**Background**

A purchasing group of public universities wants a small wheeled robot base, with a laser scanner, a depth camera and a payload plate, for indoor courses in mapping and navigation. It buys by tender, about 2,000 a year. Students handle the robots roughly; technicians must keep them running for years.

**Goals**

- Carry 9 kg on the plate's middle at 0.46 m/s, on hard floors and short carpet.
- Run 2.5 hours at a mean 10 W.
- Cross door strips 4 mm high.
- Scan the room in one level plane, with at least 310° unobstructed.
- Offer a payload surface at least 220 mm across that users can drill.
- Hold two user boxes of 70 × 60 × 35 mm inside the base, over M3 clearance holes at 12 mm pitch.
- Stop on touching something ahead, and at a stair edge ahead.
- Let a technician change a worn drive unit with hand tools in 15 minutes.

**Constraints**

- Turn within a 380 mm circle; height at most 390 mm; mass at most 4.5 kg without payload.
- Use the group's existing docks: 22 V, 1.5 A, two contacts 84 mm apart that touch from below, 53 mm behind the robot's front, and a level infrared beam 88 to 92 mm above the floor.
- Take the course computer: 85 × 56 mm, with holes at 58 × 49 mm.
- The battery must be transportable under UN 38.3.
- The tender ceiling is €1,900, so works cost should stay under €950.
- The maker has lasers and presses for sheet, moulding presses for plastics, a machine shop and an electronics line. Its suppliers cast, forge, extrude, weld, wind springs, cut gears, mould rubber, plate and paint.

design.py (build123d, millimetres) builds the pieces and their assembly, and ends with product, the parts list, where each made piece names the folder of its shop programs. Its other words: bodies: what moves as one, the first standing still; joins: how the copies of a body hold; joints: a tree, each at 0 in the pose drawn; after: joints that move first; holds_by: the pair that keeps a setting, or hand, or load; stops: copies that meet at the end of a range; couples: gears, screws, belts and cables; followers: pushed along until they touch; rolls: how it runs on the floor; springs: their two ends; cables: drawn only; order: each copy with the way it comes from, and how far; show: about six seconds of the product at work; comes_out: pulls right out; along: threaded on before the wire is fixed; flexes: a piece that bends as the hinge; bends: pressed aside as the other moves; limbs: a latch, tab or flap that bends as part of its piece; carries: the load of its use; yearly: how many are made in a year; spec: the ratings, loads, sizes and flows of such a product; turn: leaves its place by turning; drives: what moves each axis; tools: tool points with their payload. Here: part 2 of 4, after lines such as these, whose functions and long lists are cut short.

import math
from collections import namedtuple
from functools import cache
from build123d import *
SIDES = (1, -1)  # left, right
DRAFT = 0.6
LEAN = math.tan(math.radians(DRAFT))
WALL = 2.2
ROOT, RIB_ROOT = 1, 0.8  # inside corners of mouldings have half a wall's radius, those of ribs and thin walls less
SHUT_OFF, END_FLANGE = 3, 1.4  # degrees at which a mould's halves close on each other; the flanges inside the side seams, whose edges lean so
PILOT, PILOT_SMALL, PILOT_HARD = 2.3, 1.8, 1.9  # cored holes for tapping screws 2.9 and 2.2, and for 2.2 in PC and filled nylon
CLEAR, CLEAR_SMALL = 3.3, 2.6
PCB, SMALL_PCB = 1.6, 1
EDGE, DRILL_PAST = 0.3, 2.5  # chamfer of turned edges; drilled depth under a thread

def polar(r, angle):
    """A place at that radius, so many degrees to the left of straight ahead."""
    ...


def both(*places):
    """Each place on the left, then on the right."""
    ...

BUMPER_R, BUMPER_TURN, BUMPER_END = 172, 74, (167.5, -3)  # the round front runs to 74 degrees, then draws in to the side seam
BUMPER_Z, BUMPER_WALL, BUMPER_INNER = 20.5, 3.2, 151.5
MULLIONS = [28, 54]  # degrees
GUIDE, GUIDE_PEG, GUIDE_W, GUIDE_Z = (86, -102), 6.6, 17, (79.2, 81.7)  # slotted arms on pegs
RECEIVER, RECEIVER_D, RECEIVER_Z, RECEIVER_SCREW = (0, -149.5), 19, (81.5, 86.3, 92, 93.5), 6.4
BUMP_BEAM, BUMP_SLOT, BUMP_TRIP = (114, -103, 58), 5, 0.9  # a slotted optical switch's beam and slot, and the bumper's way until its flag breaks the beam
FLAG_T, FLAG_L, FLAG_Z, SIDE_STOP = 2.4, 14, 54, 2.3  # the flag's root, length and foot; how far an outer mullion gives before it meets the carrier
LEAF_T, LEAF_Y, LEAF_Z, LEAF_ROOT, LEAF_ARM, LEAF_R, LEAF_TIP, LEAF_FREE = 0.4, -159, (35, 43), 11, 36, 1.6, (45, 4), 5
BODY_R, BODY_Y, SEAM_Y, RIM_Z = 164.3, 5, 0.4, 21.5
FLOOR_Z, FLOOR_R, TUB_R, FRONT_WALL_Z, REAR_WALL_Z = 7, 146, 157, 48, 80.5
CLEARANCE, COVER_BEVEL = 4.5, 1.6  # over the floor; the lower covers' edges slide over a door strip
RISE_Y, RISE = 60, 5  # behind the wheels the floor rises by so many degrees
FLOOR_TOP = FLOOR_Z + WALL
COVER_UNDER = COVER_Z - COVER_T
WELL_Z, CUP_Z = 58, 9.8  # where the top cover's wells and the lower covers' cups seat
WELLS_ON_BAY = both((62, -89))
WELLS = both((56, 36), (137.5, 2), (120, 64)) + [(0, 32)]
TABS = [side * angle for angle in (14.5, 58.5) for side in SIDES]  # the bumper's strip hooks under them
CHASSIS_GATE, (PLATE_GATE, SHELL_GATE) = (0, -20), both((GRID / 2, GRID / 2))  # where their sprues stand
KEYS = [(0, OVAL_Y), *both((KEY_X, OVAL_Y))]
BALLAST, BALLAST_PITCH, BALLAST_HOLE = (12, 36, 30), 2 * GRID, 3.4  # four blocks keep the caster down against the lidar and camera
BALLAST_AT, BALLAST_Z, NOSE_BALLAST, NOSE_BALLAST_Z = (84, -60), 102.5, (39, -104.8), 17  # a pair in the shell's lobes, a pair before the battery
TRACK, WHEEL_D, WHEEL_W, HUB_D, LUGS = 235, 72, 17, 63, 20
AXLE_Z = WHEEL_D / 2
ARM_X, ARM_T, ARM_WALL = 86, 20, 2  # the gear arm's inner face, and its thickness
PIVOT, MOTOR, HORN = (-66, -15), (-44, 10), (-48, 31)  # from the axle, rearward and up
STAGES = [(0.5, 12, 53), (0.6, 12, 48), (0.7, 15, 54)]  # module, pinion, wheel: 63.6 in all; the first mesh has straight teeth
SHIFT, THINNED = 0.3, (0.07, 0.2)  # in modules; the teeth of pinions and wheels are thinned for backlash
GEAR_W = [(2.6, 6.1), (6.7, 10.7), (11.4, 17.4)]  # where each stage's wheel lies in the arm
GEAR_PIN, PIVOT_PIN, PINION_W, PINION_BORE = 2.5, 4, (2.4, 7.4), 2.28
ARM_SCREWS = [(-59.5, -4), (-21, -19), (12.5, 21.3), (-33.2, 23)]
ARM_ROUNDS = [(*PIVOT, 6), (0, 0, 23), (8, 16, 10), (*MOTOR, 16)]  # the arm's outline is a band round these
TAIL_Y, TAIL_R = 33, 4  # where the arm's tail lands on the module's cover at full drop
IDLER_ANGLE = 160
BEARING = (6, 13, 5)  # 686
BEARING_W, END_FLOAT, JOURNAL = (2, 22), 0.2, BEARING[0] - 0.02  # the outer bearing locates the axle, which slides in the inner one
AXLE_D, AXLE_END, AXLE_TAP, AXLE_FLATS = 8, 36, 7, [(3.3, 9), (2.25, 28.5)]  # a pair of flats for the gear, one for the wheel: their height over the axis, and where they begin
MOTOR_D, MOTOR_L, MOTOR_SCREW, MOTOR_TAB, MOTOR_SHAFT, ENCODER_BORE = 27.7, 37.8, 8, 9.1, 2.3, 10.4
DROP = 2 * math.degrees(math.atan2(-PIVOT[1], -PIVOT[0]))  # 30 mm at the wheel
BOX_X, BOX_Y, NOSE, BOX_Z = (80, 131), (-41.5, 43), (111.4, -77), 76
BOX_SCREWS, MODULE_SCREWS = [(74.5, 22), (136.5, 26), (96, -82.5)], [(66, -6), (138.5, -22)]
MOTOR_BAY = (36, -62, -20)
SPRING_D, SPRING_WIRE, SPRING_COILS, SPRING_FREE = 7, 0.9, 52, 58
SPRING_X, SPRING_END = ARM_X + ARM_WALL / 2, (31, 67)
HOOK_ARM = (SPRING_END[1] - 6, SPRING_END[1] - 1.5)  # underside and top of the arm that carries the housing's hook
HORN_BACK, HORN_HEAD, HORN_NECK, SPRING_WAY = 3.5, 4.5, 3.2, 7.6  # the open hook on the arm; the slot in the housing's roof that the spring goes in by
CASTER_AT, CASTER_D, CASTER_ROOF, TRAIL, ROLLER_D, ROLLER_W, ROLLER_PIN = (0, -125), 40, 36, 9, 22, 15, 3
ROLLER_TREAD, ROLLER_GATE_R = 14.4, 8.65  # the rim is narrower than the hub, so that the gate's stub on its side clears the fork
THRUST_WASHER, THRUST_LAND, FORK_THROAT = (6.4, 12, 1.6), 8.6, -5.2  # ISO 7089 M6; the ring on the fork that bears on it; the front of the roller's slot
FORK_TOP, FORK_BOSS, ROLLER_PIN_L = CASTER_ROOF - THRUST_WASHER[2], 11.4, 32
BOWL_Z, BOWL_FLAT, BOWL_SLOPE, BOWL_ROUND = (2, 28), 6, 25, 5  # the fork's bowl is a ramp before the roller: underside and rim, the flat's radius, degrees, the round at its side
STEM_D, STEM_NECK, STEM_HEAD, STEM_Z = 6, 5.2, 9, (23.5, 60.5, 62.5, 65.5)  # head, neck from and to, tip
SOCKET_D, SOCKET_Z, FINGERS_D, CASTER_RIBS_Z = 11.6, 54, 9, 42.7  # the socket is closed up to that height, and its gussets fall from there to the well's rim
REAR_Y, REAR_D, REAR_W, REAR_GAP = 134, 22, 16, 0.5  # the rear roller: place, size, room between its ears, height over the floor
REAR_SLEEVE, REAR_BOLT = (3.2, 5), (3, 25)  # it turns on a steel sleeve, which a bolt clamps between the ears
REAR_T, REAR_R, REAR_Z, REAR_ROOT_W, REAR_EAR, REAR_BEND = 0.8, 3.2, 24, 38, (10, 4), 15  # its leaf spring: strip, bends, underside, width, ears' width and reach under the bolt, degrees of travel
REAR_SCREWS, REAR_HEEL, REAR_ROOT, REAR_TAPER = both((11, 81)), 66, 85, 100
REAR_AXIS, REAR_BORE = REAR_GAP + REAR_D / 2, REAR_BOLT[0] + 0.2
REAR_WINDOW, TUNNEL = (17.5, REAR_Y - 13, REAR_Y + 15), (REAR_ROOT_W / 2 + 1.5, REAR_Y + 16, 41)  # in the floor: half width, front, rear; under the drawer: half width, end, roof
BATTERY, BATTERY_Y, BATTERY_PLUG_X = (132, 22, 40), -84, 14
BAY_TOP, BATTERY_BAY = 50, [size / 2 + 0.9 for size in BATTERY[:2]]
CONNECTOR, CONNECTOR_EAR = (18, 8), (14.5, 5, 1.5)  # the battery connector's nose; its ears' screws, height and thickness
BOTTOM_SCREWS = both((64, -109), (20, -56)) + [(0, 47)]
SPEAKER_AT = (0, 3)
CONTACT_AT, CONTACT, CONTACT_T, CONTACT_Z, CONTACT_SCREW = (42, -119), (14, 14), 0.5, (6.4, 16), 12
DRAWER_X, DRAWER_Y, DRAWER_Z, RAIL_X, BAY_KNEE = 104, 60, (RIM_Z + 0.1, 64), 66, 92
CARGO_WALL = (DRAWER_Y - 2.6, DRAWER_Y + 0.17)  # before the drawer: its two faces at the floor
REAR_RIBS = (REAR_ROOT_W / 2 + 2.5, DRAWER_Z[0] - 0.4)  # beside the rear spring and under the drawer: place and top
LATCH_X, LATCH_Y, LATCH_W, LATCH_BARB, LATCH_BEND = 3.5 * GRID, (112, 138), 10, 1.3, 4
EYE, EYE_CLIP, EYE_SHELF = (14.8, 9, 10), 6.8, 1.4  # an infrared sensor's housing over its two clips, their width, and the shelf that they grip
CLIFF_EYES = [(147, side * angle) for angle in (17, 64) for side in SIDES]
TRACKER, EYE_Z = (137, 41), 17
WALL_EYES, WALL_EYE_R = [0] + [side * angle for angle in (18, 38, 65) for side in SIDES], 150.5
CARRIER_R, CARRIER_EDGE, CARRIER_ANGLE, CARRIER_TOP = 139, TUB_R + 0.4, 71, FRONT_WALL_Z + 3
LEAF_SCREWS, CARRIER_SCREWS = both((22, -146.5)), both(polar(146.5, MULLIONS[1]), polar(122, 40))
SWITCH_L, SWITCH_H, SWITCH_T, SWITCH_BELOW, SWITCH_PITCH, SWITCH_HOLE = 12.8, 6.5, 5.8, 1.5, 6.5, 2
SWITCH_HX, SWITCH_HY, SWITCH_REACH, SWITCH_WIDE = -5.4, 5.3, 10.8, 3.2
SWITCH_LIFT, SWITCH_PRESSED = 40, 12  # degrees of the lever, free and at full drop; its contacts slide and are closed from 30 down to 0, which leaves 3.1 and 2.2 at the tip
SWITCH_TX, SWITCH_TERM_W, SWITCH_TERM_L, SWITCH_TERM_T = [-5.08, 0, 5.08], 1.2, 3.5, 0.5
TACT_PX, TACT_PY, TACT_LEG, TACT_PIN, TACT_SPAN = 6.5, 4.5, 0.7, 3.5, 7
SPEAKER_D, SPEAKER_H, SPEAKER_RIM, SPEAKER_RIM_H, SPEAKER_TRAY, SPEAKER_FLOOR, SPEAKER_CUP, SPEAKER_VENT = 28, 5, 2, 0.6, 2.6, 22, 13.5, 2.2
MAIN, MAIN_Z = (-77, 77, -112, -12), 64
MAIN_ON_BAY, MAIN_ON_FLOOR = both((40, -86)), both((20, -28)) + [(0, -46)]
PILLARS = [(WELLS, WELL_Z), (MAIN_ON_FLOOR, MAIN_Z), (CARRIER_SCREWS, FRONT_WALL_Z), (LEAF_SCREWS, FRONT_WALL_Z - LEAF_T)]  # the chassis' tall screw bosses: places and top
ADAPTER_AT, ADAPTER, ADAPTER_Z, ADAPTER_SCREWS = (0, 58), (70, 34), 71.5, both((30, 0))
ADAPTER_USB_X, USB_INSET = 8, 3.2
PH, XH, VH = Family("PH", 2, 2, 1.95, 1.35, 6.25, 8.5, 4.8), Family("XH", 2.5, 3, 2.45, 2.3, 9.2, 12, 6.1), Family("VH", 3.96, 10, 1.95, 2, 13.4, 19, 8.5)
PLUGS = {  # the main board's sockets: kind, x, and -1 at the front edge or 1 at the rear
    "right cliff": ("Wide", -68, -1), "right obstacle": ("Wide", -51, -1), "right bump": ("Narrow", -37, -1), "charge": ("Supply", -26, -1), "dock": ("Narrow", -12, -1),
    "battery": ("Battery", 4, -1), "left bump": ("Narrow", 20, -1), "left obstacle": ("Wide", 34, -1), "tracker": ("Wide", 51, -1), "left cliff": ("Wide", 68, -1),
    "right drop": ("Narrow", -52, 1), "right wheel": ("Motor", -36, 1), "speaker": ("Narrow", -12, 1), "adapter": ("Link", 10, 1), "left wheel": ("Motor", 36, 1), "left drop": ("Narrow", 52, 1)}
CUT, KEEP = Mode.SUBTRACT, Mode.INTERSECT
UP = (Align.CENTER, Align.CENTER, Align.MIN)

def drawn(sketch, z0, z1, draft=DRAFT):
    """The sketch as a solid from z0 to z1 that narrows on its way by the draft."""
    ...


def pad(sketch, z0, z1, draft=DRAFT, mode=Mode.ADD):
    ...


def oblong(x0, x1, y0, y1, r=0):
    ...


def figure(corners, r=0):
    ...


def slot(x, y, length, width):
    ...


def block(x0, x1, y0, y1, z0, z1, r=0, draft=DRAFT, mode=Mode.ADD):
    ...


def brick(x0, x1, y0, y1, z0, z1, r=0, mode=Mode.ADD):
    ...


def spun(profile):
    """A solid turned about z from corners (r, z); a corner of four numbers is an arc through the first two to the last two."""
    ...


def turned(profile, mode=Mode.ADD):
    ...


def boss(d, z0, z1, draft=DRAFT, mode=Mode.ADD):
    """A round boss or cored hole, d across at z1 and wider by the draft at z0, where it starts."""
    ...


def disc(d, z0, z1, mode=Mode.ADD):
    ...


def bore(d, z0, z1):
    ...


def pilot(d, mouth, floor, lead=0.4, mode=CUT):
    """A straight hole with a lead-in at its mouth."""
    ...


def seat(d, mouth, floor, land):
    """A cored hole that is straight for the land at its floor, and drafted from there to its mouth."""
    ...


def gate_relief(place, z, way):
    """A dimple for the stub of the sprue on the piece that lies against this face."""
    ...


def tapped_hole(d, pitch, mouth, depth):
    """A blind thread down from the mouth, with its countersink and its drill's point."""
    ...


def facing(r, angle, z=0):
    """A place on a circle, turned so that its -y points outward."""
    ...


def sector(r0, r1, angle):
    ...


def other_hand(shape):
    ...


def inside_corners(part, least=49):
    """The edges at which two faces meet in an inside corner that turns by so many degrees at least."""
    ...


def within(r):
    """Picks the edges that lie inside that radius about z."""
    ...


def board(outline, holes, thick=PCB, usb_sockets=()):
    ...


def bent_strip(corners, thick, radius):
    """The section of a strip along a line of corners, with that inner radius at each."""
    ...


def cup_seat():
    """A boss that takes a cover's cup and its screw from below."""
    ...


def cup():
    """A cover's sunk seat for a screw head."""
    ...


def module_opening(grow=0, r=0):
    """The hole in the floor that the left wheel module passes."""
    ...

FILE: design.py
def floor_rise(lift, r):
    """All that lies under the floor's rise behind the wheels, lifted so far, inside that radius."""
    z, run = FLOOR_Z + lift, 120
    with BuildPart() as wedge:
        with BuildSketch(Plane.YZ):
            add(figure([(RISE_Y, FLOOR_Z - 1), (RISE_Y + run, FLOOR_Z - 1), (RISE_Y + run, z + run * math.tan(math.radians(RISE))), (RISE_Y, z)]))
        extrude(amount=r + 1, both=True)
        disc(2 * r, 0, RIM_Z, KEEP)
    return wedge.part


def under_tub():
    """All that lies under the chassis' dish, whose edge slopes at 45 degrees."""
    z = FLOOR_Z + TUB_R + 1 - FLOOR_R
    return spun([(0, -5), (200, -5), (200, z), (TUB_R + 1, z), (FLOOR_R, FLOOR_Z), (0, FLOOR_Z)]) + floor_rise(0, TUB_R)


def clip_room(top, bottom):
    """The room for an infrared sensor's barbs, under the shelf that it stands on."""
    x, y = EYE[0] / 2 + 0.9, EYE_CLIP / 2 + 0.3
    return drawn(oblong(-x, x, -y, y), bottom, top - EYE_SHELF, DRAFT)


def clip_seat(top, bottom):
    x, y = EYE[0] / 2 + 0.1, EYE_CLIP / 2 + 0.1
    brick(-x, x, -y, y, top, top - EYE_SHELF, mode=CUT)
    add(clip_room(top, bottom), mode=CUT)


def floor_eyes():
    return [facing(r, angle) for r, angle in CLIFF_EYES + [TRACKER]]


def nose_ballast_screws():
    return [(x + u, y) for x, y in both(NOSE_BALLAST) for u, _ in both((BALLAST_PITCH / 2, 0))]


def contact_screws():
    return [(x + u, y) for x, y in both(CONTACT_AT) for u, _ in both((CONTACT_SCREW, 0))]


def connector_screws():
    return [(BATTERY_PLUG_X + x, BATTERY_Y) for x, _ in both((CONNECTOR_EAR[0], 0))]


def stem_socket():
    r, bead = STEM_D / 2 + 0.03, STEM_NECK / 2 + 0.05
    return spun([(0, CASTER_ROOF), (r + 0.5, CASTER_ROOF), (r, CASTER_ROOF + 0.5), (r, STEM_Z[1] - 0.5), (bead, STEM_Z[1] + 0.1), (bead, STEM_Z[2]), (0, STEM_Z[2])])


def gusset(corners, thick):
    """A rib along +x from its corners (x, z), so thick at its foot and drafted upward."""
    foot, top = min(z for _, z in corners), max(z for _, z in corners)
    with BuildPart() as rib:
        with BuildSketch(Plane.XZ):
            add(figure(corners))
        extrude(amount=thick, both=True)
        block(-100, 100, -thick / 2, thick / 2, foot, top, mode=KEEP)
    return rib.part


def caster_well():
    """The caster's well, about the stem. Six gussets brace the closed socket, and the rear one ties it to the battery bay."""
    roof, top, r, rim = CASTER_ROOF + WALL, SOCKET_Z - 1.5, SOCKET_D / 2 - 0.5, CASTER_D / 2 + 2.4
    bay, carrier = BATTERY_Y - BATTERY[1] / 2 - 2 - CASTER_AT[1], CARRIER_R + CASTER_AT[1] - 1
    side_rib = gusset([(r, roof), (rim, roof), (rim, CASTER_RIBS_Z - 2), (r, top)], 2)
    front_rib = gusset([(r, roof), (rim, roof), (rim, CASTER_RIBS_Z - 2), (carrier, CASTER_RIBS_Z), (r, top)], 2)
    rear_rib = gusset([(r, roof), (rim, roof), (rim, FLOOR_TOP), (bay, FLOOR_TOP), (bay, BAY_TOP - 1.5), (r, top)], 2.6)
    with BuildPart() as well:
        boss(CASTER_D + 3 + 2 * WALL, FLOOR_TOP, roof)
        boss(SOCKET_D, roof, SOCKET_Z)
        for rib, angles in ((side_rib, (30, 150, 210, 330)), (front_rib, (270,)), (rear_rib, (90,))):
            with Locations(*[Rot(0, 0, angle) for angle in angles]):
                add(rib)
    return well.part


def cargo_walls():
    """The cargo bay's sides, which turn outward to the dish's wall."""
    x, y, front = DRAWER_X + 1.2, BAY_KNEE, CARGO_WALL[0]
    wall = figure([(x - 1.45, front), (x + 1.45, front), (x + 1.45, y), (x + 21.45, y + 20), (x + 19.4, y + 22.05), (x - 1.45, y + 1.2)])
    return drawn(wall + other_hand(wall), FLOOR_TOP, REAR_WALL_Z)


def chassis_floor():
    """The floor with the walls, ribs and bosses that stand on it, all with rounded roots."""
    bx, by = BATTERY_BAY
    (rib, low), (x, y), first = REAR_RIBS, REAR_SCREWS[0], WELLS[-1][1]
    with BuildPart() as floor:
        disc(2 * BUMPER_R, FLOOR_Z - 1, FLOOR_TOP)
        add(floor_rise(WALL, BUMPER_R))
        add(cargo_walls())
        block(-DRAWER_X - 1, DRAWER_X + 1, *CARGO_WALL, FLOOR_TOP, DRAWER_Z[1])  # the drawer's stop and rails
        with Locations(*both((RAIL_X, 0))):
            block(-1, 1, DRAWER_Y - 1, 150, FLOOR_TOP, DRAWER_Z[0])
        for side in SIDES:
            pad(module_opening(2) if side > 0 else other_hand(module_opening(2)), FLOOR_TOP, 17)
            block(side * 29.4, side * 31.2, BATTERY_Y + by + 1, DRAWER_Y - 1, FLOOR_TOP, 24)
            block(side * 30, side * (BOX_X[0] - 1), 7, 8.8, FLOOR_TOP, 17)
        block(-bx - WALL, bx + WALL, BATTERY_Y - by - WALL, BATTERY_Y + by + WALL, FLOOR_TOP, BAY_TOP, r=4)
        with Locations(*both((rib, 0))):  # the rear spring's ribbed seat
            block(-0.9, 0.9, first, TUB_R - 3, FLOOR_TOP, low)
        block(-30, 30, first - 0.9, first + 0.9, FLOOR_TOP, low)
        with Locations(*both((x, 0))):
            block(-0.9, 0.9, DRAWER_Y - 1, y, FLOOR_TOP, REAR_Z - 1)
        with Locations((0, REAR_HEEL), (0, y)):
            block(-rib, rib, -0.9, 0.9, FLOOR_TOP, low)
        with Locations(CASTER_AT):
            add(caster_well())
        with Locations(*floor_eyes()):
            block(-EYE[0] / 2 - 2.7, EYE[0] / 2 + 2.7, -EYE[1] / 2 - 1, EYE[1] / 2 + 1, FLOOR_Z, EYE_Z, r=1.5)
        for places, d, foot, top in ((connector_screws(), 5, BAY_TOP, BAY_TOP + CONNECTOR_EAR[1]), (WELLS_ON_BAY, 6.6, BAY_TOP, WELL_Z), (MAIN_ON_BAY, 6.6, BAY_TOP, MAIN_Z),
                                     (nose_ballast_screws(), 7, FLOOR_TOP, NOSE_BALLAST_Z), (contact_screws(), 4.8, FLOOR_TOP, CONTACT_Z[1]), (REAR_SCREWS, 6.4, FLOOR_TOP, REAR_Z),
                                     *[(places, 7.6, FLOOR_Z, top) for places, top in PILLARS]):
            with Locations(*places):
                boss(d, foot, top)
        fillet(inside_corners(floor.part), RIB_ROOT)
        disc(2 * TUB_R - 2.2, 0, 90, KEEP)
    return floor.part


def snap_fingers():
    """Four fingers on the socket, which hold the caster's stem by its neck."""
    with BuildPart() as fingers:
        boss(FINGERS_D, SOCKET_Z, STEM_Z[2] - 0.1)
        with PolarLocations(0, 2, 45, 180):
            block(-0.75, 0.75, -6, 6, STEM_Z[3], SOCKET_Z + 0.5, mode=CUT)
    return fingers.part


def chassis_hollows():
    """The rooms for battery and caster, the windows, the pillars' cores and the screw holes."""
    (bx, by), (x, y0, y1), (w, d) = BATTERY_BAY, REAR_WINDOW, [size / 2 + 0.3 for size in CONTACT]
    with BuildPart() as hollows:
        block(-bx, bx, BATTERY_Y - by, BATTERY_Y + by, FLOOR_Z, BAY_TOP - WALL, r=1.6)
        with Locations(CASTER_AT):
            boss(CASTER_D + 3, FLOOR_Z, CASTER_ROOF)
            fillet(hollows.edges().filter_by_position(Axis.Z, CASTER_ROOF - 0.1, BAY_TOP), ROOT)
            add(stem_socket())
        with Locations((BATTERY_PLUG_X, BATTERY_Y, BAY_TOP - WALL)):
            Box(CONNECTOR[0] + 0.4, CONNECTOR[1] + 0.4, WALL, align=UP)
        brick(-x, x, y0, y1, FLOOR_Z, REAR_RIBS[1], r=3)
        with Locations(SPEAKER_AT):
            pilot(SPEAKER_D + 0.2, FLOOR_TOP + 4, FLOOR_TOP + 1, mode=Mode.ADD)
            disc(SPEAKER_D - 4, 0, FLOOR_TOP + 1)
        with Locations(*both(CONTACT_AT)):
            brick(-w, w, -d, d, 0, FLOOR_TOP)
        for places, mouth, floor in ((connector_screws(), BAY_TOP + CONNECTOR_EAR[1], BAY_TOP - 0.8), (contact_screws(), CONTACT_Z[1], FLOOR_TOP)):
            with Locations(*places):
                pilot(PILOT_SMALL, mouth, floor, 0.3, Mode.ADD)
        for places, mouth, floor in ((nose_ballast_screws(), NOSE_BALLAST_Z, FLOOR_TOP - 0.8), (WELLS_ON_BAY, WELL_Z, BAY_TOP - 0.8), (MAIN_ON_BAY, MAIN_Z, BAY_TOP - 0.8), (REAR_SCREWS, REAR_Z, REAR_Z - 12)):
            with Locations(*places):
                pilot(PILOT, mouth, floor, mode=Mode.ADD)
        for places, top in PILLARS:
            with Locations(*places):
                boss(4.2, FLOOR_Z - 1, top - 10.4)
                pilot(PILOT, top, top - 9, mode=Mode.ADD)
    return hollows.part


def make_chassis():
    (rib, low), lean = REAR_RIBS, (REAR_WALL_Z - RIM_Z) * LEAN
    with BuildPart() as chassis:
        turned([(0, FLOOR_Z), (TUB_R, FLOOR_Z), (TUB_R, RIM_Z - 0.5), (TUB_R - lean, REAR_WALL_Z), (TUB_R - 2.6 + lean, REAR_WALL_Z), (TUB_R - 2.6, 18.6), (FLOOR_R - 1, FLOOR_TOP), (0, FLOOR_TOP)])
        block(-170, 170, -170, SEAM_Y - 12, 90, FRONT_WALL_Z, mode=CUT)
        block(-DRAWER_X - 1.5, DRAWER_X + 1.5, DRAWER_Y, 170, 90, RIM_Z, mode=CUT)
        with BuildSketch(Plane.XY.offset(RIM_Z - 2)):  # the ledge under the top cover's skirt
            with Locations((0, BODY_Y)):
                Circle(BODY_R - 0.3)
            Circle(TUB_R - 1.5, mode=CUT)
            add(oblong(-170, 170, -170, SEAM_Y + 0.5), mode=CUT)
        extrude(amount=2)
        with Locations(*[facing(TUB_R, angle) for angle in TABS]):
            brick(-10, 10, -8.3, 1.5, BUMPER_Z + 0.5, BUMPER_Z + 2.7, r=1)
        for top, r in ((RIM_Z, ROOT / 2), (BUMPER_Z + 2.7, ROOT)):  # on the ledge, and on the tabs
            fillet(inside_corners(chassis.part).filter_by_position(Axis.Z, top - 0.1, top + 0.1).filter_by(lambda edge: edge.length > 10), r)
        add(floor_rise(WALL, TUB_R - 1.5))
        with BuildPart():
            add(cargo_walls())
            disc(2 * TUB_R - 2.2, 0, 90, KEEP)
        fillet(inside_corners(chassis.part, 20).filter_by(within(TUB_R - 2)).filter_by_position(Axis.Z, FLOOR_Z + 1, REAR_WALL_Z), RIB_ROOT)
        brick(-9, 9, -170, -150, FRONT_WALL_Z - LEAF_T - 0.1, FRONT_WALL_Z, mode=CUT)
        add(chassis_floor())
        block(rib, RAIL_X, LATCH_Y[1] - 0.7, LATCH_Y[1] + 1.4, FLOOR_TOP, RIM_Z)  # the drawer's striker, and a notch for the stub of its gate
        block(-6, 6, DRAWER_Y - 4, DRAWER_Y + 1, DRAWER_Z[1], DRAWER_Z[1] - 3.5, mode=CUT)
        block(1 - REAR_ROOT_W / 2, REAR_ROOT_W / 2 - 1, REAR_HEEL - 0.75, REAR_HEEL + 0.75, low, REAR_Z)  # under the rear spring's heel
        with Locations(CASTER_AT):
            add(snap_fingers())
        with Locations(SPEAKER_AT):
            boss(SPEAKER_D + 4, FLOOR_TOP, FLOOR_TOP + 4)
        add(chassis_hollows(), mode=CUT)
        with Locations(*floor_eyes()):
            clip_seat(EYE_Z, FLOOR_Z - 1)
        with Locations(*BOTTOM_SCREWS, *both(*MODULE_SCREWS)):
            cup_seat()
        for side in SIDES:
            pad(module_opening(0.1, ROOT) if side > 0 else other_hand(module_opening(0.1, ROOT)), 22, FLOOR_Z - 1, mode=CUT)
        add(under_tub(), mode=CUT)
    return chassis.part


def make_bottom_cover():
    half = [(70, -116), (70, -67), (32, -67), (32, 54)]
    nose = [(-58, -116), (-54, -107), (-24, -107), (-19, -101), (19, -101), (24, -107), (54, -107), (58, -116)]
    with BuildPart() as cover:
        pad(figure(half + [(-x, y) for x, y in reversed(half)] + nose, 3), FLOOR_Z, CLEARANCE, 3)
        chamfer(cover.edges().group_by(Axis.Z)[0], COVER_BEVEL)
        with Locations(*BOTTOM_SCREWS):
            cup()
        with Locations(SPEAKER_AT), GridLocations(4.2, 0, 5, 1):
            pad(slot(0, 0, 2.2, 18), 0, FLOOR_Z, 0, CUT)
        gate_relief(CHASSIS_GATE, FLOOR_Z, -1)
    return cover.part


def bump_eyes():
    return [Pos(x, y) for x, y in both(BUMP_BEAM[:2])]


def wall_eyes():
    return [facing(WALL_EYE_R, angle) for angle in WALL_EYES]


def make_sensor_carrier():
    stop = BUMPER_R - BUMPER_WALL - (FRONT_WALL_Z - BUMPER_Z) * LEAN - SIDE_STOP
    with BuildPart() as carrier:
        pad(sector(CARRIER_R, CARRIER_EDGE, CARRIER_ANGLE), FRONT_WALL_Z, CARRIER_TOP, 1)
        pad(sector(CARRIER_R, CARRIER_R + WALL, MULLIONS[1]), FRONT_WALL_Z, CASTER_RIBS_Z + 0.4, 1)  # a rib makes up for the sensors' slots
        with Locations(*bump_eyes()):
            block(-EYE[0] / 2 - 3, EYE[0] / 2 + 3, -EYE[1] / 2 - 1.5, EYE[1] / 2 + 1.5, FRONT_WALL_Z, CARRIER_TOP, r=3, draft=1)
        with Locations(*[facing(stop, side * MULLIONS[1]) for side in SIDES]):  # these take a knock on a front quarter
            block(-3.5, 3.5, 0, 15, FRONT_WALL_Z, CARRIER_TOP, r=1.5, draft=1)
        with Locations(*[facing(math.hypot(x, y), math.degrees(math.atan2(x, -y))) for x, y in both(GUIDE)]):
            pad(slot(0, 1, 20, 33), FRONT_WALL_Z, CARRIER_TOP, 1)
            boss(10.6, CARRIER_TOP, GUIDE_Z[0] - 0.05)
            turned([(0, GUIDE_Z[0] - 1), (GUIDE_PEG / 2, GUIDE_Z[0] - 1), (GUIDE_PEG / 2, COVER_UNDER - 0.4), (GUIDE_PEG / 2 - 0.4, COVER_UNDER), (0, COVER_UNDER)])
            boss(6.8, FRONT_WALL_Z, 72, mode=CUT)
            pilot(PILOT, COVER_UNDER, 73.5)
        with Locations(*wall_eyes(), *bump_eyes()):
            clip_seat(CARRIER_TOP, FRONT_WALL_Z)
        with Locations(*LEAF_SCREWS, *CARRIER_SCREWS):
            bore(CLEAR, 0, CARRIER_TOP)
    return carrier.part


def leaf_line():
    """The middle of the bumper spring seen from above; the crest of each tip just meets the bumper."""
    r, (turn, tip) = LEAF_R + LEAF_T / 2, LEAF_TIP
    inside = BUMPER_R - BUMPER_WALL - (LEAF_Z[1] - BUMPER_Z) * LEAN
    low, high = 0, 15
    for _ in range(30):
        angle = (low + high) / 2
        c, s, back = math.cos(math.radians(angle)), math.sin(math.radians(angle)), r * math.tan(math.radians(turn / 2))
        x, y = LEAF_ROOT + LEAF_ARM * c, LEAF_Y - LEAF_ARM * s
        low, high = (angle, high) if math.hypot(x - back * c + r * s, y + back * s + r * c) + r + LEAF_T / 2 < inside else (low, angle)
    half = [(LEAF_ROOT, LEAF_Y), (x, y), (x + tip * math.cos(math.radians(turn - angle)), y + tip * math.sin(math.radians(turn - angle)))]
    return [(-u, v) for u, v in reversed(half)] + half


def leaf_tab():
    """The spring's flat tab under the carrier: its half width at the neck, and its box."""
    x, y = LEAF_SCREWS[0]
    return 7, (-x - 4.5, x + 4.5, y - 4.3, y + 4.3)


def make_bumper_spring():
    (neck, tab), z = leaf_tab(), FRONT_WALL_Z - LEAF_T
    with BuildPart() as spring:
        with BuildSketch(Plane.XY.offset(LEAF_Z[0])):
            add(bent_strip(leaf_line(), LEAF_T, LEAF_R))
        extrude(amount=LEAF_Z[1] - LEAF_Z[0])
        with BuildSketch(Plane.YZ):
            add(bent_strip([(LEAF_Y, LEAF_Z[0] + 1), (LEAF_Y, z + LEAF_T / 2), (tab[2] + 1, z + LEAF_T / 2)], LEAF_T, LEAF_R))
        extrude(amount=neck, both=True)
        brick(*tab, z, FRONT_WALL_Z, r=2)
        with Locations(*LEAF_SCREWS):
            bore(CLEAR, z, FRONT_WALL_Z)
    return spring.part


def contact_line():
    x, low, high = (CONTACT[0] - CONTACT_T) / 2, CONTACT_Z[0] + CONTACT_T / 2, CONTACT_Z[1] + CONTACT_T / 2
    return [(-CONTACT_SCREW - 3.5, high), (-x, high), (-x, low), (x, low), (x, high), (CONTACT_SCREW + 3.5, high)]


def make_charging_contact():
    with BuildPart() as contact:
        with BuildSketch(Plane.XZ):
            add(bent_strip(contact_line(), CONTACT_T, CONTACT_T))
        extrude(amount=CONTACT[1] / 2, both=True)
        with Locations(*both((CONTACT_SCREW, 0))):
            bore(CLEAR_SMALL, CONTACT_Z[1], CONTACT_Z[1] + 1)
    return contact.part


# Caster and rear roller

def caster_bowl(inset, rim=BOWL_Z[1]):
    low, slope, r = BOWL_Z[0], math.radians(BOWL_SLOPE), BOWL_ROUND - inset
    x = CASTER_D / 2 - 0.3 - BOWL_ROUND
    z = low + (x - BOWL_FLAT) * math.tan(slope) + BOWL_ROUND / math.cos(slope)
    on = lambda angle: (x + r * math.sin(angle), z - r * math.cos(angle))
    return spun([(0, low + inset), (BOWL_FLAT - inset * math.tan(slope / 2), low + inset), on(slope), (*on(1), *on(math.radians(89))), (CASTER_D / 2 - inset * 0.8, rim), (0, rim)])


def make_caster_fork():
    """For each newton of load, a smooth floor turns it by 0.25 x 9 = 2.25 N mm. Its land and bore hold back 0.9 on greased steel, and 1.8 when dry."""
    half, front, roof, (low, rim) = ROLLER_W / 2 + 0.5, FORK_THROAT, STEM_Z[0] + 2.2, BOWL_Z
    top = FORK_TOP - 0.6
    with BuildPart() as hollow:
        add(caster_bowl(1.8, top))
        block(-half - 2.2, half + 2.2, front - 2.2, 30, low, roof, r=2, mode=CUT)
        with PolarLocations(0, 2, 0, 180):  # crossed ribs
            block(-25, 25, -1.05, 1.05, low, top, mode=CUT)
        block(-25, 25, TRAIL - 2.7, TRAIL + 2.7, low, ROLLER_D / 2 + 2.8, mode=CUT)  # the webs round the roller's pin
        boss(FORK_BOSS, STEM_Z[0] + 2, top, mode=CUT)
    with BuildPart() as fork:
        disc(CASTER_D + 4, 0, top)
        add(hollow.part, mode=CUT)
        fillet(inside_corners(fork.part), RIB_ROOT)
        add(caster_bowl(0) + spun([(0, rim), (CASTER_D / 2 - 2, rim), (FORK_BOSS / 2 - 0.3, top), (0, top)]), mode=KEEP)
        block(-half - 0.05, half + 0.05, front, 30, low - 0.5, STEM_Z[0], r=1, mode=CUT)
        fillet(inside_corners(fork.part).filter_by_position(Axis.Z, STEM_Z[0] - 0.1, STEM_Z[0] + 0.1), ROOT / 2)  # clear of the stem's head
        boss(THRUST_LAND, top, FORK_TOP, 10)
        for mouth in (STEM_Z[0], FORK_TOP):
            pilot(STEM_D + 0.15, mouth, (STEM_Z[0] + FORK_TOP) / 2, 0.3)
        with Locations(Location((0, TRAIL, ROLLER_D / 2), (0, 90, 0))):
            bore(ROLLER_PIN - 0.06, -25, 25)
    return fork.part


def make_caster_roller():
    r, w, hub = ROLLER_D / 2, ROLLER_TREAD / 2, ROLLER_W / 2 + 0.25
    with BuildPart() as roller:
        turned([(1.6, -hub), (3.4, -hub), (3.55, -1.1), (r - 3.2, -1.1), (r - 3.1, -w), (r - 1.6, -w), (r, 0, r - 1.6, w), (r - 3.1, w), (r - 3.2, 1.1), (3.55, 1.1), (3.4, hub), (1.6, hub)])
    return roller.part

def stem_profile():
    (head, z0, z1, tip), r, neck = STEM_Z, STEM_D / 2, STEM_NECK / 2
    return [(0, head - 1.35), (STEM_HEAD / 2, head - 1.35), (STEM_HEAD / 2, head - 0.15), (r, head - 0.15), (r, z0 - 0.4), (neck, z0 - 0.4), (neck, z1), (r, z1 + r - neck), (r, z1 + 1), (r - 0.8, tip), (0, tip)]


def make_caster_stem():
    with BuildPart() as stem:
        turned(stem_profile())
    return stem.part


def rear_leaf():
    """The flat of the rear spring as far as its ears' bends."""
    root, tip, ear = REAR_ROOT_W / 2, REAR_W / 2 - REAR_R, REAR_EAR[0] / 2
    half = [(root, REAR_HEEL - 2), (root, REAR_TAPER), (tip, REAR_Y - ear), (tip, REAR_Y + ear)]
    with BuildSketch() as leaf:
        add(figure(half + [(-x, y) for x, y in reversed(half)]))
        fillet([v for v in leaf.vertices() if abs(v.X) > tip + 1], 2)
        with Locations(*REAR_SCREWS):
            Circle(CLEAR / 2, mode=CUT)
    return leaf.sketch


def rear_ears():
    """The middle of the strip through both ears, seen from behind."""
    x, low, high = (REAR_W + REAR_T) / 2, REAR_AXIS - REAR_EAR[1], REAR_Z + REAR_T / 2
    return [(-x, low), (-x, high), (x, high), (x, low)]


def make_rear_spring():
    with BuildPart() as spring:
        pad(rear_leaf(), REAR_Z, REAR_Z + REAR_T, 0)
        with BuildSketch(Plane.XZ.offset(-REAR_Y)):
            add(bent_strip(rear_ears(), REAR_T, REAR_R))
        extrude(amount=REAR_EAR[0] / 2, both=True)
        with Locations(Location((0, REAR_Y, REAR_AXIS), (0, 90, 0))):
            bore(REAR_BORE, -REAR_W, REAR_W)
    return spring.part


def make_rear_roller():
    r, w, bore_r = REAR_D / 2, REAR_W / 2 - 0.3, REAR_SLEEVE[1] / 2 + 0.1
    rim, hub = w - 1.7, bore_r + 2
    half = [(r - 1, rim), (r - 2.9, rim), (r - 3, 1.1), (hub + 0.12, 1.1), (hub, w), (bore_r + 0.3, w), (bore_r, w - 0.3)]
    with BuildPart() as roller:
        turned([(u, -v) for u, v in reversed(half)] + [(r, 0, *half[0])] + half[1:])
    return roller.part


# Wheel module; all of it. The arm's pieces are drawn about the axle: x rearward, y up, z outboard from the arm's inner face.

def gear_centres():
    """Motor, first gear, idler and axle."""
    a, b, c = [module * (pinion + wheel) / 2 for module, pinion, wheel in STAGES]
    idler = Vector(c, 0).rotate(Axis.Z, IDLER_ANGLE)
    way = idler - Vector(MOTOR)
    first = Vector(MOTOR) + way.normalized().rotate(Axis.Z, -math.degrees(math.acos((a * a + way.length ** 2 - b * b) / (2 * a * way.length)))) * a
    return [MOTOR, (first.X, first.Y), (idler.X, idler.Y), (0, 0)]


def heading(a, b):
    return math.degrees(math.atan2(b[1] - a[1], b[0] - a[0]))


def gear_turns():
    """How each shaft stands, so that every tooth meets a gap."""
    centres, turns = gear_centres(), [0]
    for k in (2, 1, 0):
        _, pinion, wheel = STAGES[k]
        line = heading(centres[k + 1], centres[k])
        turns.insert(0, line + 180 - 180 / pinion + (line - turns[0]) * wheel / pinion)
    return turns


def motor_turn():
    """The motor's screws stand square to the first mesh."""
    return heading(*gear_centres()[:2]) + 90


def swung(point, angle=DROP):
    """Where a point of the arm lies when the wheel has dropped."""
    moved = Vector(PIVOT) + (Vector(point) - Vector(PIVOT)).rotate(Axis.Z, -angle)
    return moved.X, moved.Y


def teeth(module, count, shift):
    """An involute spur gear's outline, 20 degrees, with a tooth on +x."""
    pitch, pressure = module * count / 2, math.radians(20)
    base, tip, root = pitch * math.cos(pressure), pitch + module * (1 + shift), pitch - module * (1.25 - shift)
    involute = lambda r: math.tan(math.acos(base / r)) - math.acos(base / r)
    half = lambda r: (math.pi / 2 + 2 * shift * math.tan(pressure) - THINNED[shift < 0]) / count + involute(pitch) - involute(max(r, base))
    at = lambda r, a: (r * math.cos(a), r * math.sin(a))
    low, edges = max(base, root), []
    for k in range(count):
        a, step = 2 * math.pi * k / count, 2 * math.pi / count
        for way in SIDES:
            edges.append(Edge.make_three_point_arc(*[at(r, a + way * half(r)) for r in (low, low * 0.55 + tip * 0.45, tip)]))
            if root < base:
                edges.append(Edge.make_line(at(root, a + way * half(base)), at(base, a + way * half(base))))
        edges.append(Edge.make_three_point_arc(at(tip, a - half(tip)), at(tip, a), at(tip, a + half(tip))))
        edges.append(Edge.make_three_point_arc(at(root, a + half(root)), at(root, a + step / 2), at(root, a + step - half(root))))
    with BuildSketch() as outline:
        add(Face(Wire(edges)))
    return outline.sketch


def wheel_teeth(stage, hub, web):
    """A stage's wheel, cored on both faces down to its web."""
    (module, _, count), (w0, w1) = STAGES[stage], GEAR_W[stage]
    pad(teeth(module, count, -SHIFT), w0, w1, 0)
    rim, deep = module * (count / 2 - 1.55) - 2, (w1 - w0 - web) / 2
    for face, floor in ((w0, w0 + deep), (w1, w1 - deep)):
        turned([(hub, face), (rim, face), (rim - 0.2, floor), (hub + 0.2, floor)], CUT)


def make_pinion():
    module, count, _ = STAGES[0]
    with BuildPart() as pinion:
        pad(teeth(module, count, SHIFT), *PINION_W, 0)
        pilot(PINION_BORE, *PINION_W, 0.2)
    return pinion.part


def compound_gear(stage):
    module, count, _ = STAGES[stage + 1]
    with BuildPart() as gear:
        wheel_teeth(stage, module * (count / 2 + 1.3) + 0.3, 2)
        pad(teeth(module, count, SHIFT), GEAR_W[stage][1], GEAR_W[stage + 1][1] + 0.3, 0)
        pilot(GEAR_PIN + 0.12, GEAR_W[stage][0], ARM_T, 0.3)
    return gear.part


def make_first_gear():
    return compound_gear(0)


def make_idler_gear():
    return compound_gear(1)


def keyed_bore(d, flat, z0, z1):
    with BuildSketch() as section:
        Circle(d / 2)
        add(oblong(-flat, flat, -d, d), mode=KEEP)
    pad(section.sketch, z0, z1, 0, CUT)


def make_output_gear():
    flat, start = AXLE_FLATS[0]
    with BuildPart() as gear:
        wheel_teeth(2, 6, 2.6)
        boss(11.8, GEAR_W[2][0] + 2, start)
        boss(11.8, GEAR_W[2][1] - 2, BEARING_W[1] - 1.5)
        keyed_bore(AXLE_D - 0.06, flat - 0.02, 0, 30)
    return gear.part


def axle_profile():
    r, big, (w0, w1) = JOURNAL / 2, AXLE_D / 2, BEARING_W
    collar = w0 + BEARING[2] + END_FLOAT
    return [(r - EDGE, w0), (r, w0 + EDGE), (r, collar), (big - EDGE, collar), (big, collar + EDGE), (big, w1 - EDGE), (big - EDGE, w1), (r, w1), (r, AXLE_END - EDGE), (r - EDGE, AXLE_END)]


def make_axle():
    with BuildPart() as axle:
        turned([(0, BEARING_W[0]), *axle_profile(), (0, AXLE_END)])
        tapped_hole(3, 0.5, AXLE_END, AXLE_TAP)
        for (flat, start), end in zip(AXLE_FLATS, (BEARING_W[1], AXLE_END)):
            with PolarLocations(0, 2):
                brick(flat, 6, -5, 5, start, end, mode=CUT)
    return axle.part


def band(rounds, inset=0):
    """The outline of a band round circles (x, y, r) that are listed anticlockwise."""
    rounds = [(x, y, r - inset) for x, y, r in rounds]
    normals = [math.radians(heading(a, b)) - math.acos((a[2] - b[2]) / math.dist(a[:2], b[:2])) for a, b in zip(rounds, rounds[1:] + rounds[:1])]
    on = lambda c, a: (c[0] + c[2] * math.cos(a), c[1] + c[2] * math.sin(a))
    with BuildSketch() as outline:
        with BuildLine():
            for k, c in enumerate(rounds):
                a, b = normals[k - 1], normals[k]
                ThreePointArc(on(c, a), on(c, a + (b - a) % (2 * math.pi) / 2), on(c, b))
                Line(on(c, b), on(rounds[(k + 1) % len(rounds)], b))
        make_face()
    return outline.sketch


def make_left_gear_case():
    (_, first, idler, _), floor = gear_centres(), ARM_T - ARM_WALL
    shoulder, nose = BEARING_W[1] + BEARING[2], NOSE[0] - ARM_X - 2.4
    with BuildPart() as case:
        pad(band(ARM_ROUNDS), ARM_WALL, ARM_T)
        pad(band(ARM_ROUNDS, ARM_WALL), ARM_WALL, floor, mode=CUT)
        boss(BEARING[1] + 4.4, ARM_T, shoulder + 1.5)
        with Locations(PIVOT):
            boss(8.8, floor, ARM_WALL)
            boss(8.6, ARM_T, nose)
        with Locations(first):
            boss(5.4, floor, GEAR_W[1][1] + 0.5)
        with Locations(*ARM_SCREWS):
            boss(4.8, floor, ARM_WALL)
        fillet(inside_corners(case.part), RIB_ROOT)
        seat(BEARING[1] - 0.04, floor, shoulder, BEARING[2])
        bore(BEARING[1] - 2, shoulder, shoulder + 2)
        with Locations(PIVOT):
            seat(PIVOT_PIN + 0.15, ARM_WALL, nose, 5)
        for place, mouth in ((first, GEAR_W[1][1] + 0.5), (idler, floor)):
            with Locations(place):
                boss(5.4, ARM_T, ARM_T + 2.2)
                pilot(GEAR_PIN - 0.025, mouth, ARM_T + 1, 0.2)
        with Locations(*ARM_SCREWS):
            pilot(PILOT_HARD, ARM_WALL, 10.3, 0.3)
            boss(2, ARM_T, 11.8, mode=CUT)
    return case.part


def make_left_gear_lid():
    (_, first, idler, _), (x, y) = gear_centres(), HORN
    with BuildPart() as lid:
        pad(band(ARM_ROUNDS), 0, ARM_WALL, 0)
        with BuildSketch():  # the horn, whose notch takes the spring's loop from the front, and the tail that ends the drop
            back = x + HORN_BACK
            head, neck = back - HORN_HEAD, back - HORN_NECK
            add(figure([(head - 8, y - 13), (back, y - 13), (back, y + 4), (head, y + 4), (head, y + 1.8), (neck, y + 0.8), (neck, y - 0.8), (head, y - 1.8)], 0.6))
            add(band([(*ARM_ROUNDS[2][:2], 8), (*swung((TAIL_Y, FLOOR_Z + TAIL_R - AXLE_Z), -DROP), TAIL_R)]))
        extrude(amount=ARM_WALL)
        with BuildSketch(Plane.XY.offset(ARM_WALL)):  # the lip inside the case's wall
            add(band(ARM_ROUNDS, ARM_WALL + 0.15))
            add(band(ARM_ROUNDS, ARM_WALL + 1.25), mode=CUT)
            with Locations(*ARM_SCREWS):
                Circle(3.2, mode=CUT)
            with Locations(PIVOT):
                Circle(7, mode=CUT)
        extrude(amount=1.2)
        boss(BEARING[1] + 3.6, ARM_WALL, BEARING_W[0] + BEARING[2])
        pilot(BEARING[1] - 0.04, BEARING_W[0] + BEARING[2], BEARING_W[0])
        bore(BEARING[1] - 2, BEARING_W[0] - 0.6, BEARING_W[0])
        for place, top in ((first, GEAR_W[0][0] - 0.1), (idler, GEAR_W[1][0] - 0.1)):
            with Locations(place):
                boss(5.4, ARM_WALL, top)
                pilot(GEAR_PIN + 0.04, top, 0.9, 0.3)
        with Locations(PIVOT):
            boss(8.6, 0, BOX_X[0] - ARM_X + 2.4)
            bore(PIVOT_PIN + 0.15, -5, 5)
        with Locations(Location(MOTOR, motor_turn())):
            bore(10.1, 0, ARM_WALL)
            with Locations(*both((MOTOR_SCREW, 0))):
                bore(2.8, 0, ARM_WALL)
        with Locations(*ARM_SCREWS):
            bore(CLEAR_SMALL, 0, ARM_WALL)
    return lid.part


def make_right_gear_case():
    return other_hand(make_left_gear_case())


def make_right_gear_lid():
    return other_hand(make_left_gear_lid())


WHEEL_MID = TRACK / 2 - ARM_X


def hub_rim():
    """The hub's outside, with the ridge that keys the tyre."""
    r, w0, w1 = HUB_D / 2, WHEEL_MID - WHEEL_W / 2, WHEEL_MID + WHEEL_W / 2
    return [(r - 0.15, w0), (r, WHEEL_MID - 1.2), (r + 0.8, WHEEL_MID - 0.9), (r + 0.8, WHEEL_MID + 0.9), (r, WHEEL_MID + 1.2), (r - 0.15, w1)]


def make_wheel_hub():
    rim, r, (flat, start) = hub_rim(), HUB_D / 2 - 2.2, AXLE_FLATS[1]
    with BuildPart() as hub:
        turned([(0, AXLE_END), (r - 0.2, AXLE_END), (r, rim[0][1]), *rim, (r, rim[-1][1]), (r - 0.5, AXLE_END + 2.2), (0, AXLE_END + 2.2)])
        turned([(9.5, AXLE_END), (9.65, 25), (10.75, 25), (10.9, AXLE_END)])  # hair guard
        boss(11, AXLE_END, start + 0.5)
        with PolarLocations(0, 6):
            block(10.2, r + 0.5, -0.75, 0.75, AXLE_END, start + 1.5)
        fillet(inside_corners(hub.part).filter_by(within(r + 0.1)), RIB_ROOT)
        keyed_bore(BEARING[0] + 0.1, flat + 0.05, start, AXLE_END)
        bore(3.4, AXLE_END, AXLE_END + 3)
    return hub.part


def make_tyre():
    rim, r = hub_rim(), WHEEL_D / 2
    w0, w1 = rim[0][1], rim[-1][1]
    with BuildPart() as tyre:
        turned([*rim, (r - 1.2, w1), (r - 0.15, w1 - 1.2), (r, WHEEL_MID + 1), (r, WHEEL_MID - 1), (r - 0.15, w0 + 1.2), (r - 1.2, w0)])
        for edge, inner, start in ((w0 - 0.5, WHEEL_MID - 1.5, 0), (w1 + 0.5, WHEEL_MID + 1.5, 180 / LUGS)):
            with PolarLocations(0, LUGS, start):
                block(r - 2, r + 2, -2.4, 2.4, edge, inner, draft=3, mode=CUT)
    return tyre.part


def box_plan(inset):
    (x0, x1), (y0, y1) = BOX_X, BOX_Y
    return figure([(x0 + inset, NOSE[1] + inset), (NOSE[0] - inset, NOSE[1] + inset), (NOSE[0] - inset, y0 + inset), (x1 - inset, y0 + inset), (x1 - inset, y1 - inset), (x0 + inset, y1 - inset)], 3 - inset / 2)


PIVOT_AT = (PIVOT[0], AXLE_Z + PIVOT[1])
PIVOT_X = (BOX_X[0] - 2, BOX_X[0] + 33)


def motor_notch():
    """The motor swings in this notch of the housing's inner wall."""
    (_, front, rear), top = MOTOR_BAY, 62
    lean = top * math.tan(math.radians(SHUT_OFF))
    with BuildPart() as notch:
        with BuildSketch(Plane.YZ.offset(BOX_X[0] - 4)):
            add(figure([(front + 0.8, 0), (rear + 1.8, 0), (rear + 1.8 - lean, top), (front + 0.8 + lean, top)], 4))
        extrude(amount=8)
    return notch.part


def hook_window():
    """The room over the spring's hook."""
    with BuildPart() as window:
        block(SPRING_X - 3.4, SPRING_X + 3.4, SPRING_END[0] - 1.5, BOX_Y[1], BOX_Z, HOOK_ARM[1], draft=SHUT_OFF)
        block(*BOX_X, 0, BOX_Y[1] - 2.2, BOX_Z, HOOK_ARM[1], mode=KEEP)
    return window.part


def make_left_wheel_housing():
    (y, z), (hook_y, hook_z), x = PIVOT_AT, SPRING_END, SPRING_X
    with BuildPart() as housing:
        pad(box_plan(0), FLOOR_Z, BOX_Z)
        block(PIVOT_X[0] - 2.2, PIVOT_X[1] + 2.4, y - 4.2, y + 4.2, FLOOR_Z, z + 4.2, r=1.5)
        with Locations(*BOX_SCREWS):
            cup_seat()
        pad(box_plan(2), FLOOR_Z, BOX_Z - 2, mode=CUT)
        for w in (9, 17):  # the arm's upper stop
            block(ARM_X + w - 1, ARM_X + w + 1, -6, 8, BOX_Z - 2, AXLE_Z + ARM_ROUNDS[2][1] + ARM_ROUNDS[2][2] - (w - 2.9) * LEAN)
        fillet(inside_corners(housing.part).group_by(Axis.Z)[-1], ROOT)
        with BuildSketch(Plane.YZ.offset(PIVOT_X[0] - 0.2)):  # the pivot pin's seats
            add(band([(y, z, PIVOT_PIN / 2 + 0.01), (y, 0, PIVOT_PIN / 2 + 0.25)]))
        extrude(amount=PIVOT_X[1] - PIVOT_X[0] + 0.4, mode=CUT)
        add(motor_notch(), mode=CUT)
        add(hook_window(), mode=CUT)
        brick(x - SPRING_WAY / 2, x + SPRING_WAY / 2, HORN[0] - 6, hook_y + 6, BOX_Z - 2 - ROOT, BOX_Z, r=2, mode=CUT)
        brick(x - 2, x + 2, hook_y, BOX_Y[1] - 1.5, *HOOK_ARM)
        block(x - 2, x + 2, hook_y, hook_y + 3, HOOK_ARM[1], hook_z + 3.5, r=0.6)
    return housing.part


def drop_switch_place(side):
    """Under the motor, which closes it over the last 7 of the wheel's 30 of drop."""
    (y, z), tip = swung(MOTOR), Vector(SWITCH_HX, SWITCH_HY) + Vector(SWITCH_REACH, 0.15).rotate(Axis.Z, SWITCH_PRESSED)
    return Plane((side * 66 - 2.9, y - tip.X, AXLE_Z + z - MOTOR_D / 2 - tip.Y), (0, 1, 0), (1, 0, 0)).location


def belly(z):
    """The y at which the dropped arm's underside passes that height."""
    a, b = ARM_ROUNDS[:2]
    normal = math.radians(heading(a, b) - DROP) - math.acos((a[2] - b[2]) / math.dist(a[:2], b[:2]))
    return PIVOT_AT[0] + (a[2] - (z - PIVOT_AT[1]) * math.sin(normal)) / math.cos(normal)


HOOK_Y, HOOK_Z = (-5.3, -1.1), drop_switch_place(1).position.Z + SWITCH_H - SWITCH_BELOW + 0.2  # the hook over the drop switch: its foot along the switch, and its barb's height


def switch_hook():
    with BuildPart() as hook:
        with BuildSketch(Plane.XZ):
            add(figure([(2.4, FLOOR_Z), (4.6, FLOOR_Z), (4.3, HOOK_Z + 1.7), (3.2, HOOK_Z + 1.7), (2.4, HOOK_Z + 0.4)]))
        extrude(amount=10, both=True)
        block(0, 6, *HOOK_Y, FLOOR_Z, HOOK_Z + 2, draft=SHUT_OFF, mode=KEEP)
    return hook.part


def hook_room():
    """The window under the hook's barb; its sides lean with the hook's."""
    grow = (FLOOR_Z - CLEARANCE) * math.tan(math.radians(SHUT_OFF))
    with BuildPart() as room:
        block(0.3, 6, HOOK_Y[0] - grow, HOOK_Y[1] + grow, CLEARANCE, HOOK_Z, draft=SHUT_OFF)
        block(0, 3.15, -10, 10, CLEARANCE, HOOK_Z, mode=KEEP)
    return room.part


def make_left_module_cover():
    (y, z), switch, hook = PIVOT_AT, drop_switch_place(1).position, switch_hook()
    outline = [(33, -65.5), (71, -65.5), (71, -82), (86, -93), (105, -93), (120, -81), (120, -47), (135, -47), (146, -28), (146, 33), (135, 47), (72, 47), (63, 28), (58, -16), (33, -16)]
    with BuildPart() as cover:
        pad(figure(outline, 3), FLOOR_Z, CLEARANCE, 3)
        chamfer(cover.edges().group_by(Axis.Z)[0], COVER_BEVEL)
        with Locations(*BOX_SCREWS, *MODULE_SCREWS):
            cup()
        front, edge = belly(FLOOR_Z) - 2, TRACK / 2 - WHEEL_W / 2 - 2
        pad(figure([(ARM_X - 3, front), (edge + 2, front), (edge + 2, BOX_Y[0] + 3), (BOX_X[1] - 2.6, BOX_Y[0] + 3), (BOX_X[1] - 2.6, BOX_Y[1] - 3), (edge, BOX_Y[1] - 3), (edge, 27), (ARM_X - 3, 27)], 1.5), 0, FLOOR_Z, 0, CUT)
        for x0, x1 in ((PIVOT_X[0] + 0.1, BOX_X[0] + 1.9), (NOSE[0] - 1.9, PIVOT_X[1] - 0.1)):  # fingers under the pivot pin
            block(x0, x1, y - 1.95, y + 1.95, FLOOR_Z, z - PIVOT_PIN / 2)
        with Locations((switch.X + 2.9, switch.Y)):  # the drop switch's pocket
            block(-4.6, 4.6, -8.1, 8.1, FLOOR_Z, switch.Z + 1.5, r=1)
            brick(-3, 3, -6.5, 6.5, switch.Z - 1.5, switch.Z + 1.5, mode=CUT)
            block(-1.8, 1.8, -6.2, 6.2, switch.Z - 1.5, FLOOR_Z, mode=CUT)
            for terminal in SWITCH_TX[:2]:  # ways for its two wires
                block(-6, 0, terminal - 1.1, terminal + 1.1, switch.Z + 2, FLOOR_Z, mode=CUT)
            block(0, 6, HOOK_Y[0] - 1.1, HOOK_Y[1] + 1.1, switch.Z + 2, FLOOR_Z, mode=CUT)
            add(hook)
            add(hook_room(), mode=CUT)
    return cover.part


def make_right_wheel_housing():
    return other_hand(make_left_wheel_housing())


def make_right_module_cover():
    return other_hand(make_left_module_cover())


SPRING_L = SPRING_END[0] - HORN[0] - HORN_BACK


def make_suspension_spring():
    with BuildPart() as spring:
        disc(SPRING_D, 0, SPRING_L)
        bore(SPRING_D - 2 * SPRING_WIRE, 0, SPRING_L)
    return spring.part


# Circuit boards of the base

def main_holes():
    return [(x, y, 3.2) for x, y in MAIN_ON_BAY + MAIN_ON_FLOOR] + [(x, y, 12) for x, y in WELLS_ON_BAY]


def main_outline():
    return oblong(*MAIN, 2)


def make_main_board():
    legs = [(x + u, y + v, 1.1) for x, y in KEYS for u, v in both((TACT_PX / 2, TACT_PY / 2), (TACT_PX / 2, -TACT_PY / 2))]
    pins = [(PLUGS["battery"][1] + k * VH.pitch, MAIN[2] + VH.mouth, 1.7) for k in (-1, 0, 1)]
    return board(main_outline(), main_holes() + legs + pins)


def adapter_outline():
    return oblong(-ADAPTER[0] / 2, ADAPTER[0] / 2, -ADAPTER[1] / 2, ADAPTER[1] / 2, 2)


def make_adapter_board():
    return board(adapter_outline(), [(x, y, 3.2) for x, y in ADAPTER_SCREWS], usb_sockets=[Location((ADAPTER_USB_X, ADAPTER[1] / 2 - USB_INSET), 180)])


def encoder_outline():
    with BuildSketch() as outline:
        Circle(MOTOR_D / 2 - 0.4)
        Circle(ENCODER_BORE / 2, mode=CUT)
    return outline.sketch


def make_encoder_board():
    return board(encoder_outline(), [(x, y, 3) for x, y in both((MOTOR_TAB, 0))], SMALL_PCB)


def receiver_outline():
    return oblong(-9.5, 9.5, -4.6, 7, 2)


def make_receiver_board():
    return board(receiver_outline(), [(x, y, 2.4) for x, y in both((RECEIVER_SCREW, 0))], SMALL_PCB)


# Bought parts

def screw(d, length, head, high, point=0.0):
    """A pan or button head screw; the point is that of a tapping screw."""
    r, tip = head / 2, (d * 0.1, -length) if point else (d * 0.38, -length)
    with BuildPart() as part:
        turned([(0, -length), tip, (d / 2, (point or d * 0.12) - length), (d / 2, 0), (r, 0), (r, high * 0.4), (r * 0.85, high * 0.77, r * 0.5, high), (0, high)])
        with PolarLocations(0, 2, 0, 180):
            brick(-r * 0.45, r * 0.45, -d * 0.11, d * 0.11, high * 0.4, high, mode=CUT)
    return part.part


def button_screw(d, length, head, high, key):
    r = head / 2
    with BuildPart() as part:
        turned([(0, -length), (d * 0.38, -length), (d / 2, d * 0.12 - length), (d / 2, 0), (r, 0), (r, high * 0.15), (r * 0.75, high * 0.68, r * 0.42, high), (0, high)])
        with BuildSketch(Plane.XY.offset(high)):
            RegularPolygon(key / 2, 6, major_radius=False)
        extrude(amount=-high * 0.6, mode=CUT)
    return part.part


def lock_nut(d, flats, body, high):  # ISO 10511
    with BuildPart() as nut:
        with BuildSketch():
            RegularPolygon(flats / 2, 6, major_radius=False)
        extrude(amount=body)
        turned([(0, body), (flats * 0.47, body), (flats * 0.4, high), (0, high)])
        bore(d, 0, high)
    return nut.part


def dowel(d, length):  # ISO 2338
    r, c = d / 2, d / 10
    with BuildPart() as pin:
        turned([(0, 0), (r - c, 0), (r, c), (r, length - c), (r - c, length), (0, length)])
    return pin.part


def sleeve(inner, outer, z0, z1):
    with BuildPart() as part:
        disc(outer, z0, z1)
        bore(inner, z0, z1)
    return part.part


def make_bearing_inner():
    return sleeve(BEARING[0], 8.2, 0, BEARING[2])


def make_bearing_outer():
    return sleeve(8.3, BEARING[1], 0, BEARING[2])


def make_motor_can():  # size 385 with a rear shaft
    r = MOTOR_D / 2
    with BuildPart() as motor:
        turned([(1.17, 2), (5, 2), (5, 0), (r - 0.9, 0), (r, -0.9), (r, 5.5 - MOTOR_L), (r - 0.5, 5.5 - MOTOR_L), (r - 0.5, -MOTOR_L), (5, -MOTOR_L), (5, -MOTOR_L - 2.5), (1.17, -MOTOR_L - 2.5)])
        with Locations(*both((MOTOR_TAB, 0))):
            brick(-0.2, 0.2, -1.4, 1.4, -MOTOR_L, -MOTOR_L - 2.5)
        with Locations(*both((MOTOR_SCREW, 0))):
            bore(2.5, 0, -4)
    return motor.part


def make_motor_shaft():
    with BuildPart() as shaft:
        r = MOTOR_SHAFT / 2
        turned([(0, -MOTOR_L - 6), (r - 0.2, -MOTOR_L - 6), (r, -MOTOR_L - 5.8), (r, 11.8), (r - 0.2, 12), (0, 12)])
    return shaft.part


def make_encoder_magnet():
    return sleeve(MOTOR_SHAFT - 0.02, 16, -MOTOR_L - 5.6, -MOTOR_L - 3.1)


LAND_R, LAND_ANGLE = 10.4, 29  # the wheel's leads on the encoder board
RECEIVER_LANDS = (2.2, 5)  # the receiver's leads: their pitch, and how far behind its middle


def make_wheel_strain_relief():
    with BuildPart() as bead:
        with Locations(Rot(0, 0, 180)):
            pad(sector(8.7, 12.6, 41), SMALL_PCB, SMALL_PCB + 5, 0)
            for u, d in ((-1, 1.4), (0, 1.9), (1, 1.4)):
                with Locations(polar(LAND_R, u * LAND_ANGLE)):
                    bore(d, 0, 10)
    return bead.part


def make_receiver_strain_relief():
    with BuildPart() as bead:
        pad(slot(0, RECEIVER_LANDS[1], 7.8, 3.4), 0, -3, 0)
        with Locations((0, RECEIVER_LANDS[1])), GridLocations(RECEIVER_LANDS[0], 0, 3, 1):
            bore(1.1, -3, 0)
    return bead.part


def make_switch_case():
    top = SWITCH_H - SWITCH_BELOW
    with BuildPart() as case:
        with Locations((0, top - SWITCH_H / 2, SWITCH_T / 2)):
            Box(SWITCH_L, SWITCH_H, SWITCH_T)
        chamfer(case.edges().filter_by(Axis.Z), 0.4)
        with Locations((-SWITCH_PITCH / 2, 0, SWITCH_T / 2), (SWITCH_PITCH / 2, 0, SWITCH_T / 2)):
            Cylinder(SWITCH_HOLE / 2, SWITCH_T, mode=Mode.SUBTRACT)
        with Locations((SWITCH_HX, SWITCH_HY, SWITCH_T / 2)):
            Cylinder(0.65, SWITCH_WIDE + 0.2, mode=Mode.SUBTRACT)  # groove for the lever's hinge
        with BuildSketch(Plane.XY.offset(SWITCH_T - 1.2)):
            with Locations((0, top - SWITCH_H / 2)):
                Rectangle(SWITCH_L, SWITCH_H)
                Rectangle(SWITCH_L - 0.4, SWITCH_H - 0.4, mode=Mode.SUBTRACT)
        extrude(amount=0.15, mode=Mode.SUBTRACT)  # joint of case and cover
    return case.part


def make_switch_lever():
    with BuildPart() as lever:
        with Locations(Location((SWITCH_HX, SWITCH_HY, SWITCH_T / 2), (0, 0, SWITCH_LIFT))):
            Cylinder(0.6, SWITCH_WIDE)  # rolled end, the hinge
            with Locations((SWITCH_REACH / 2, 0, 0)):
                Box(SWITCH_REACH, 0.3, SWITCH_WIDE)
    return lever.part


def make_switch_terminals():
    with BuildPart() as tabs:
        with Locations(*[(x, -SWITCH_BELOW - SWITCH_TERM_L / 2, SWITCH_T / 2) for x in SWITCH_TX]):
            Box(SWITCH_TERM_T, SWITCH_TERM_L, SWITCH_TERM_W)
    return tabs.part
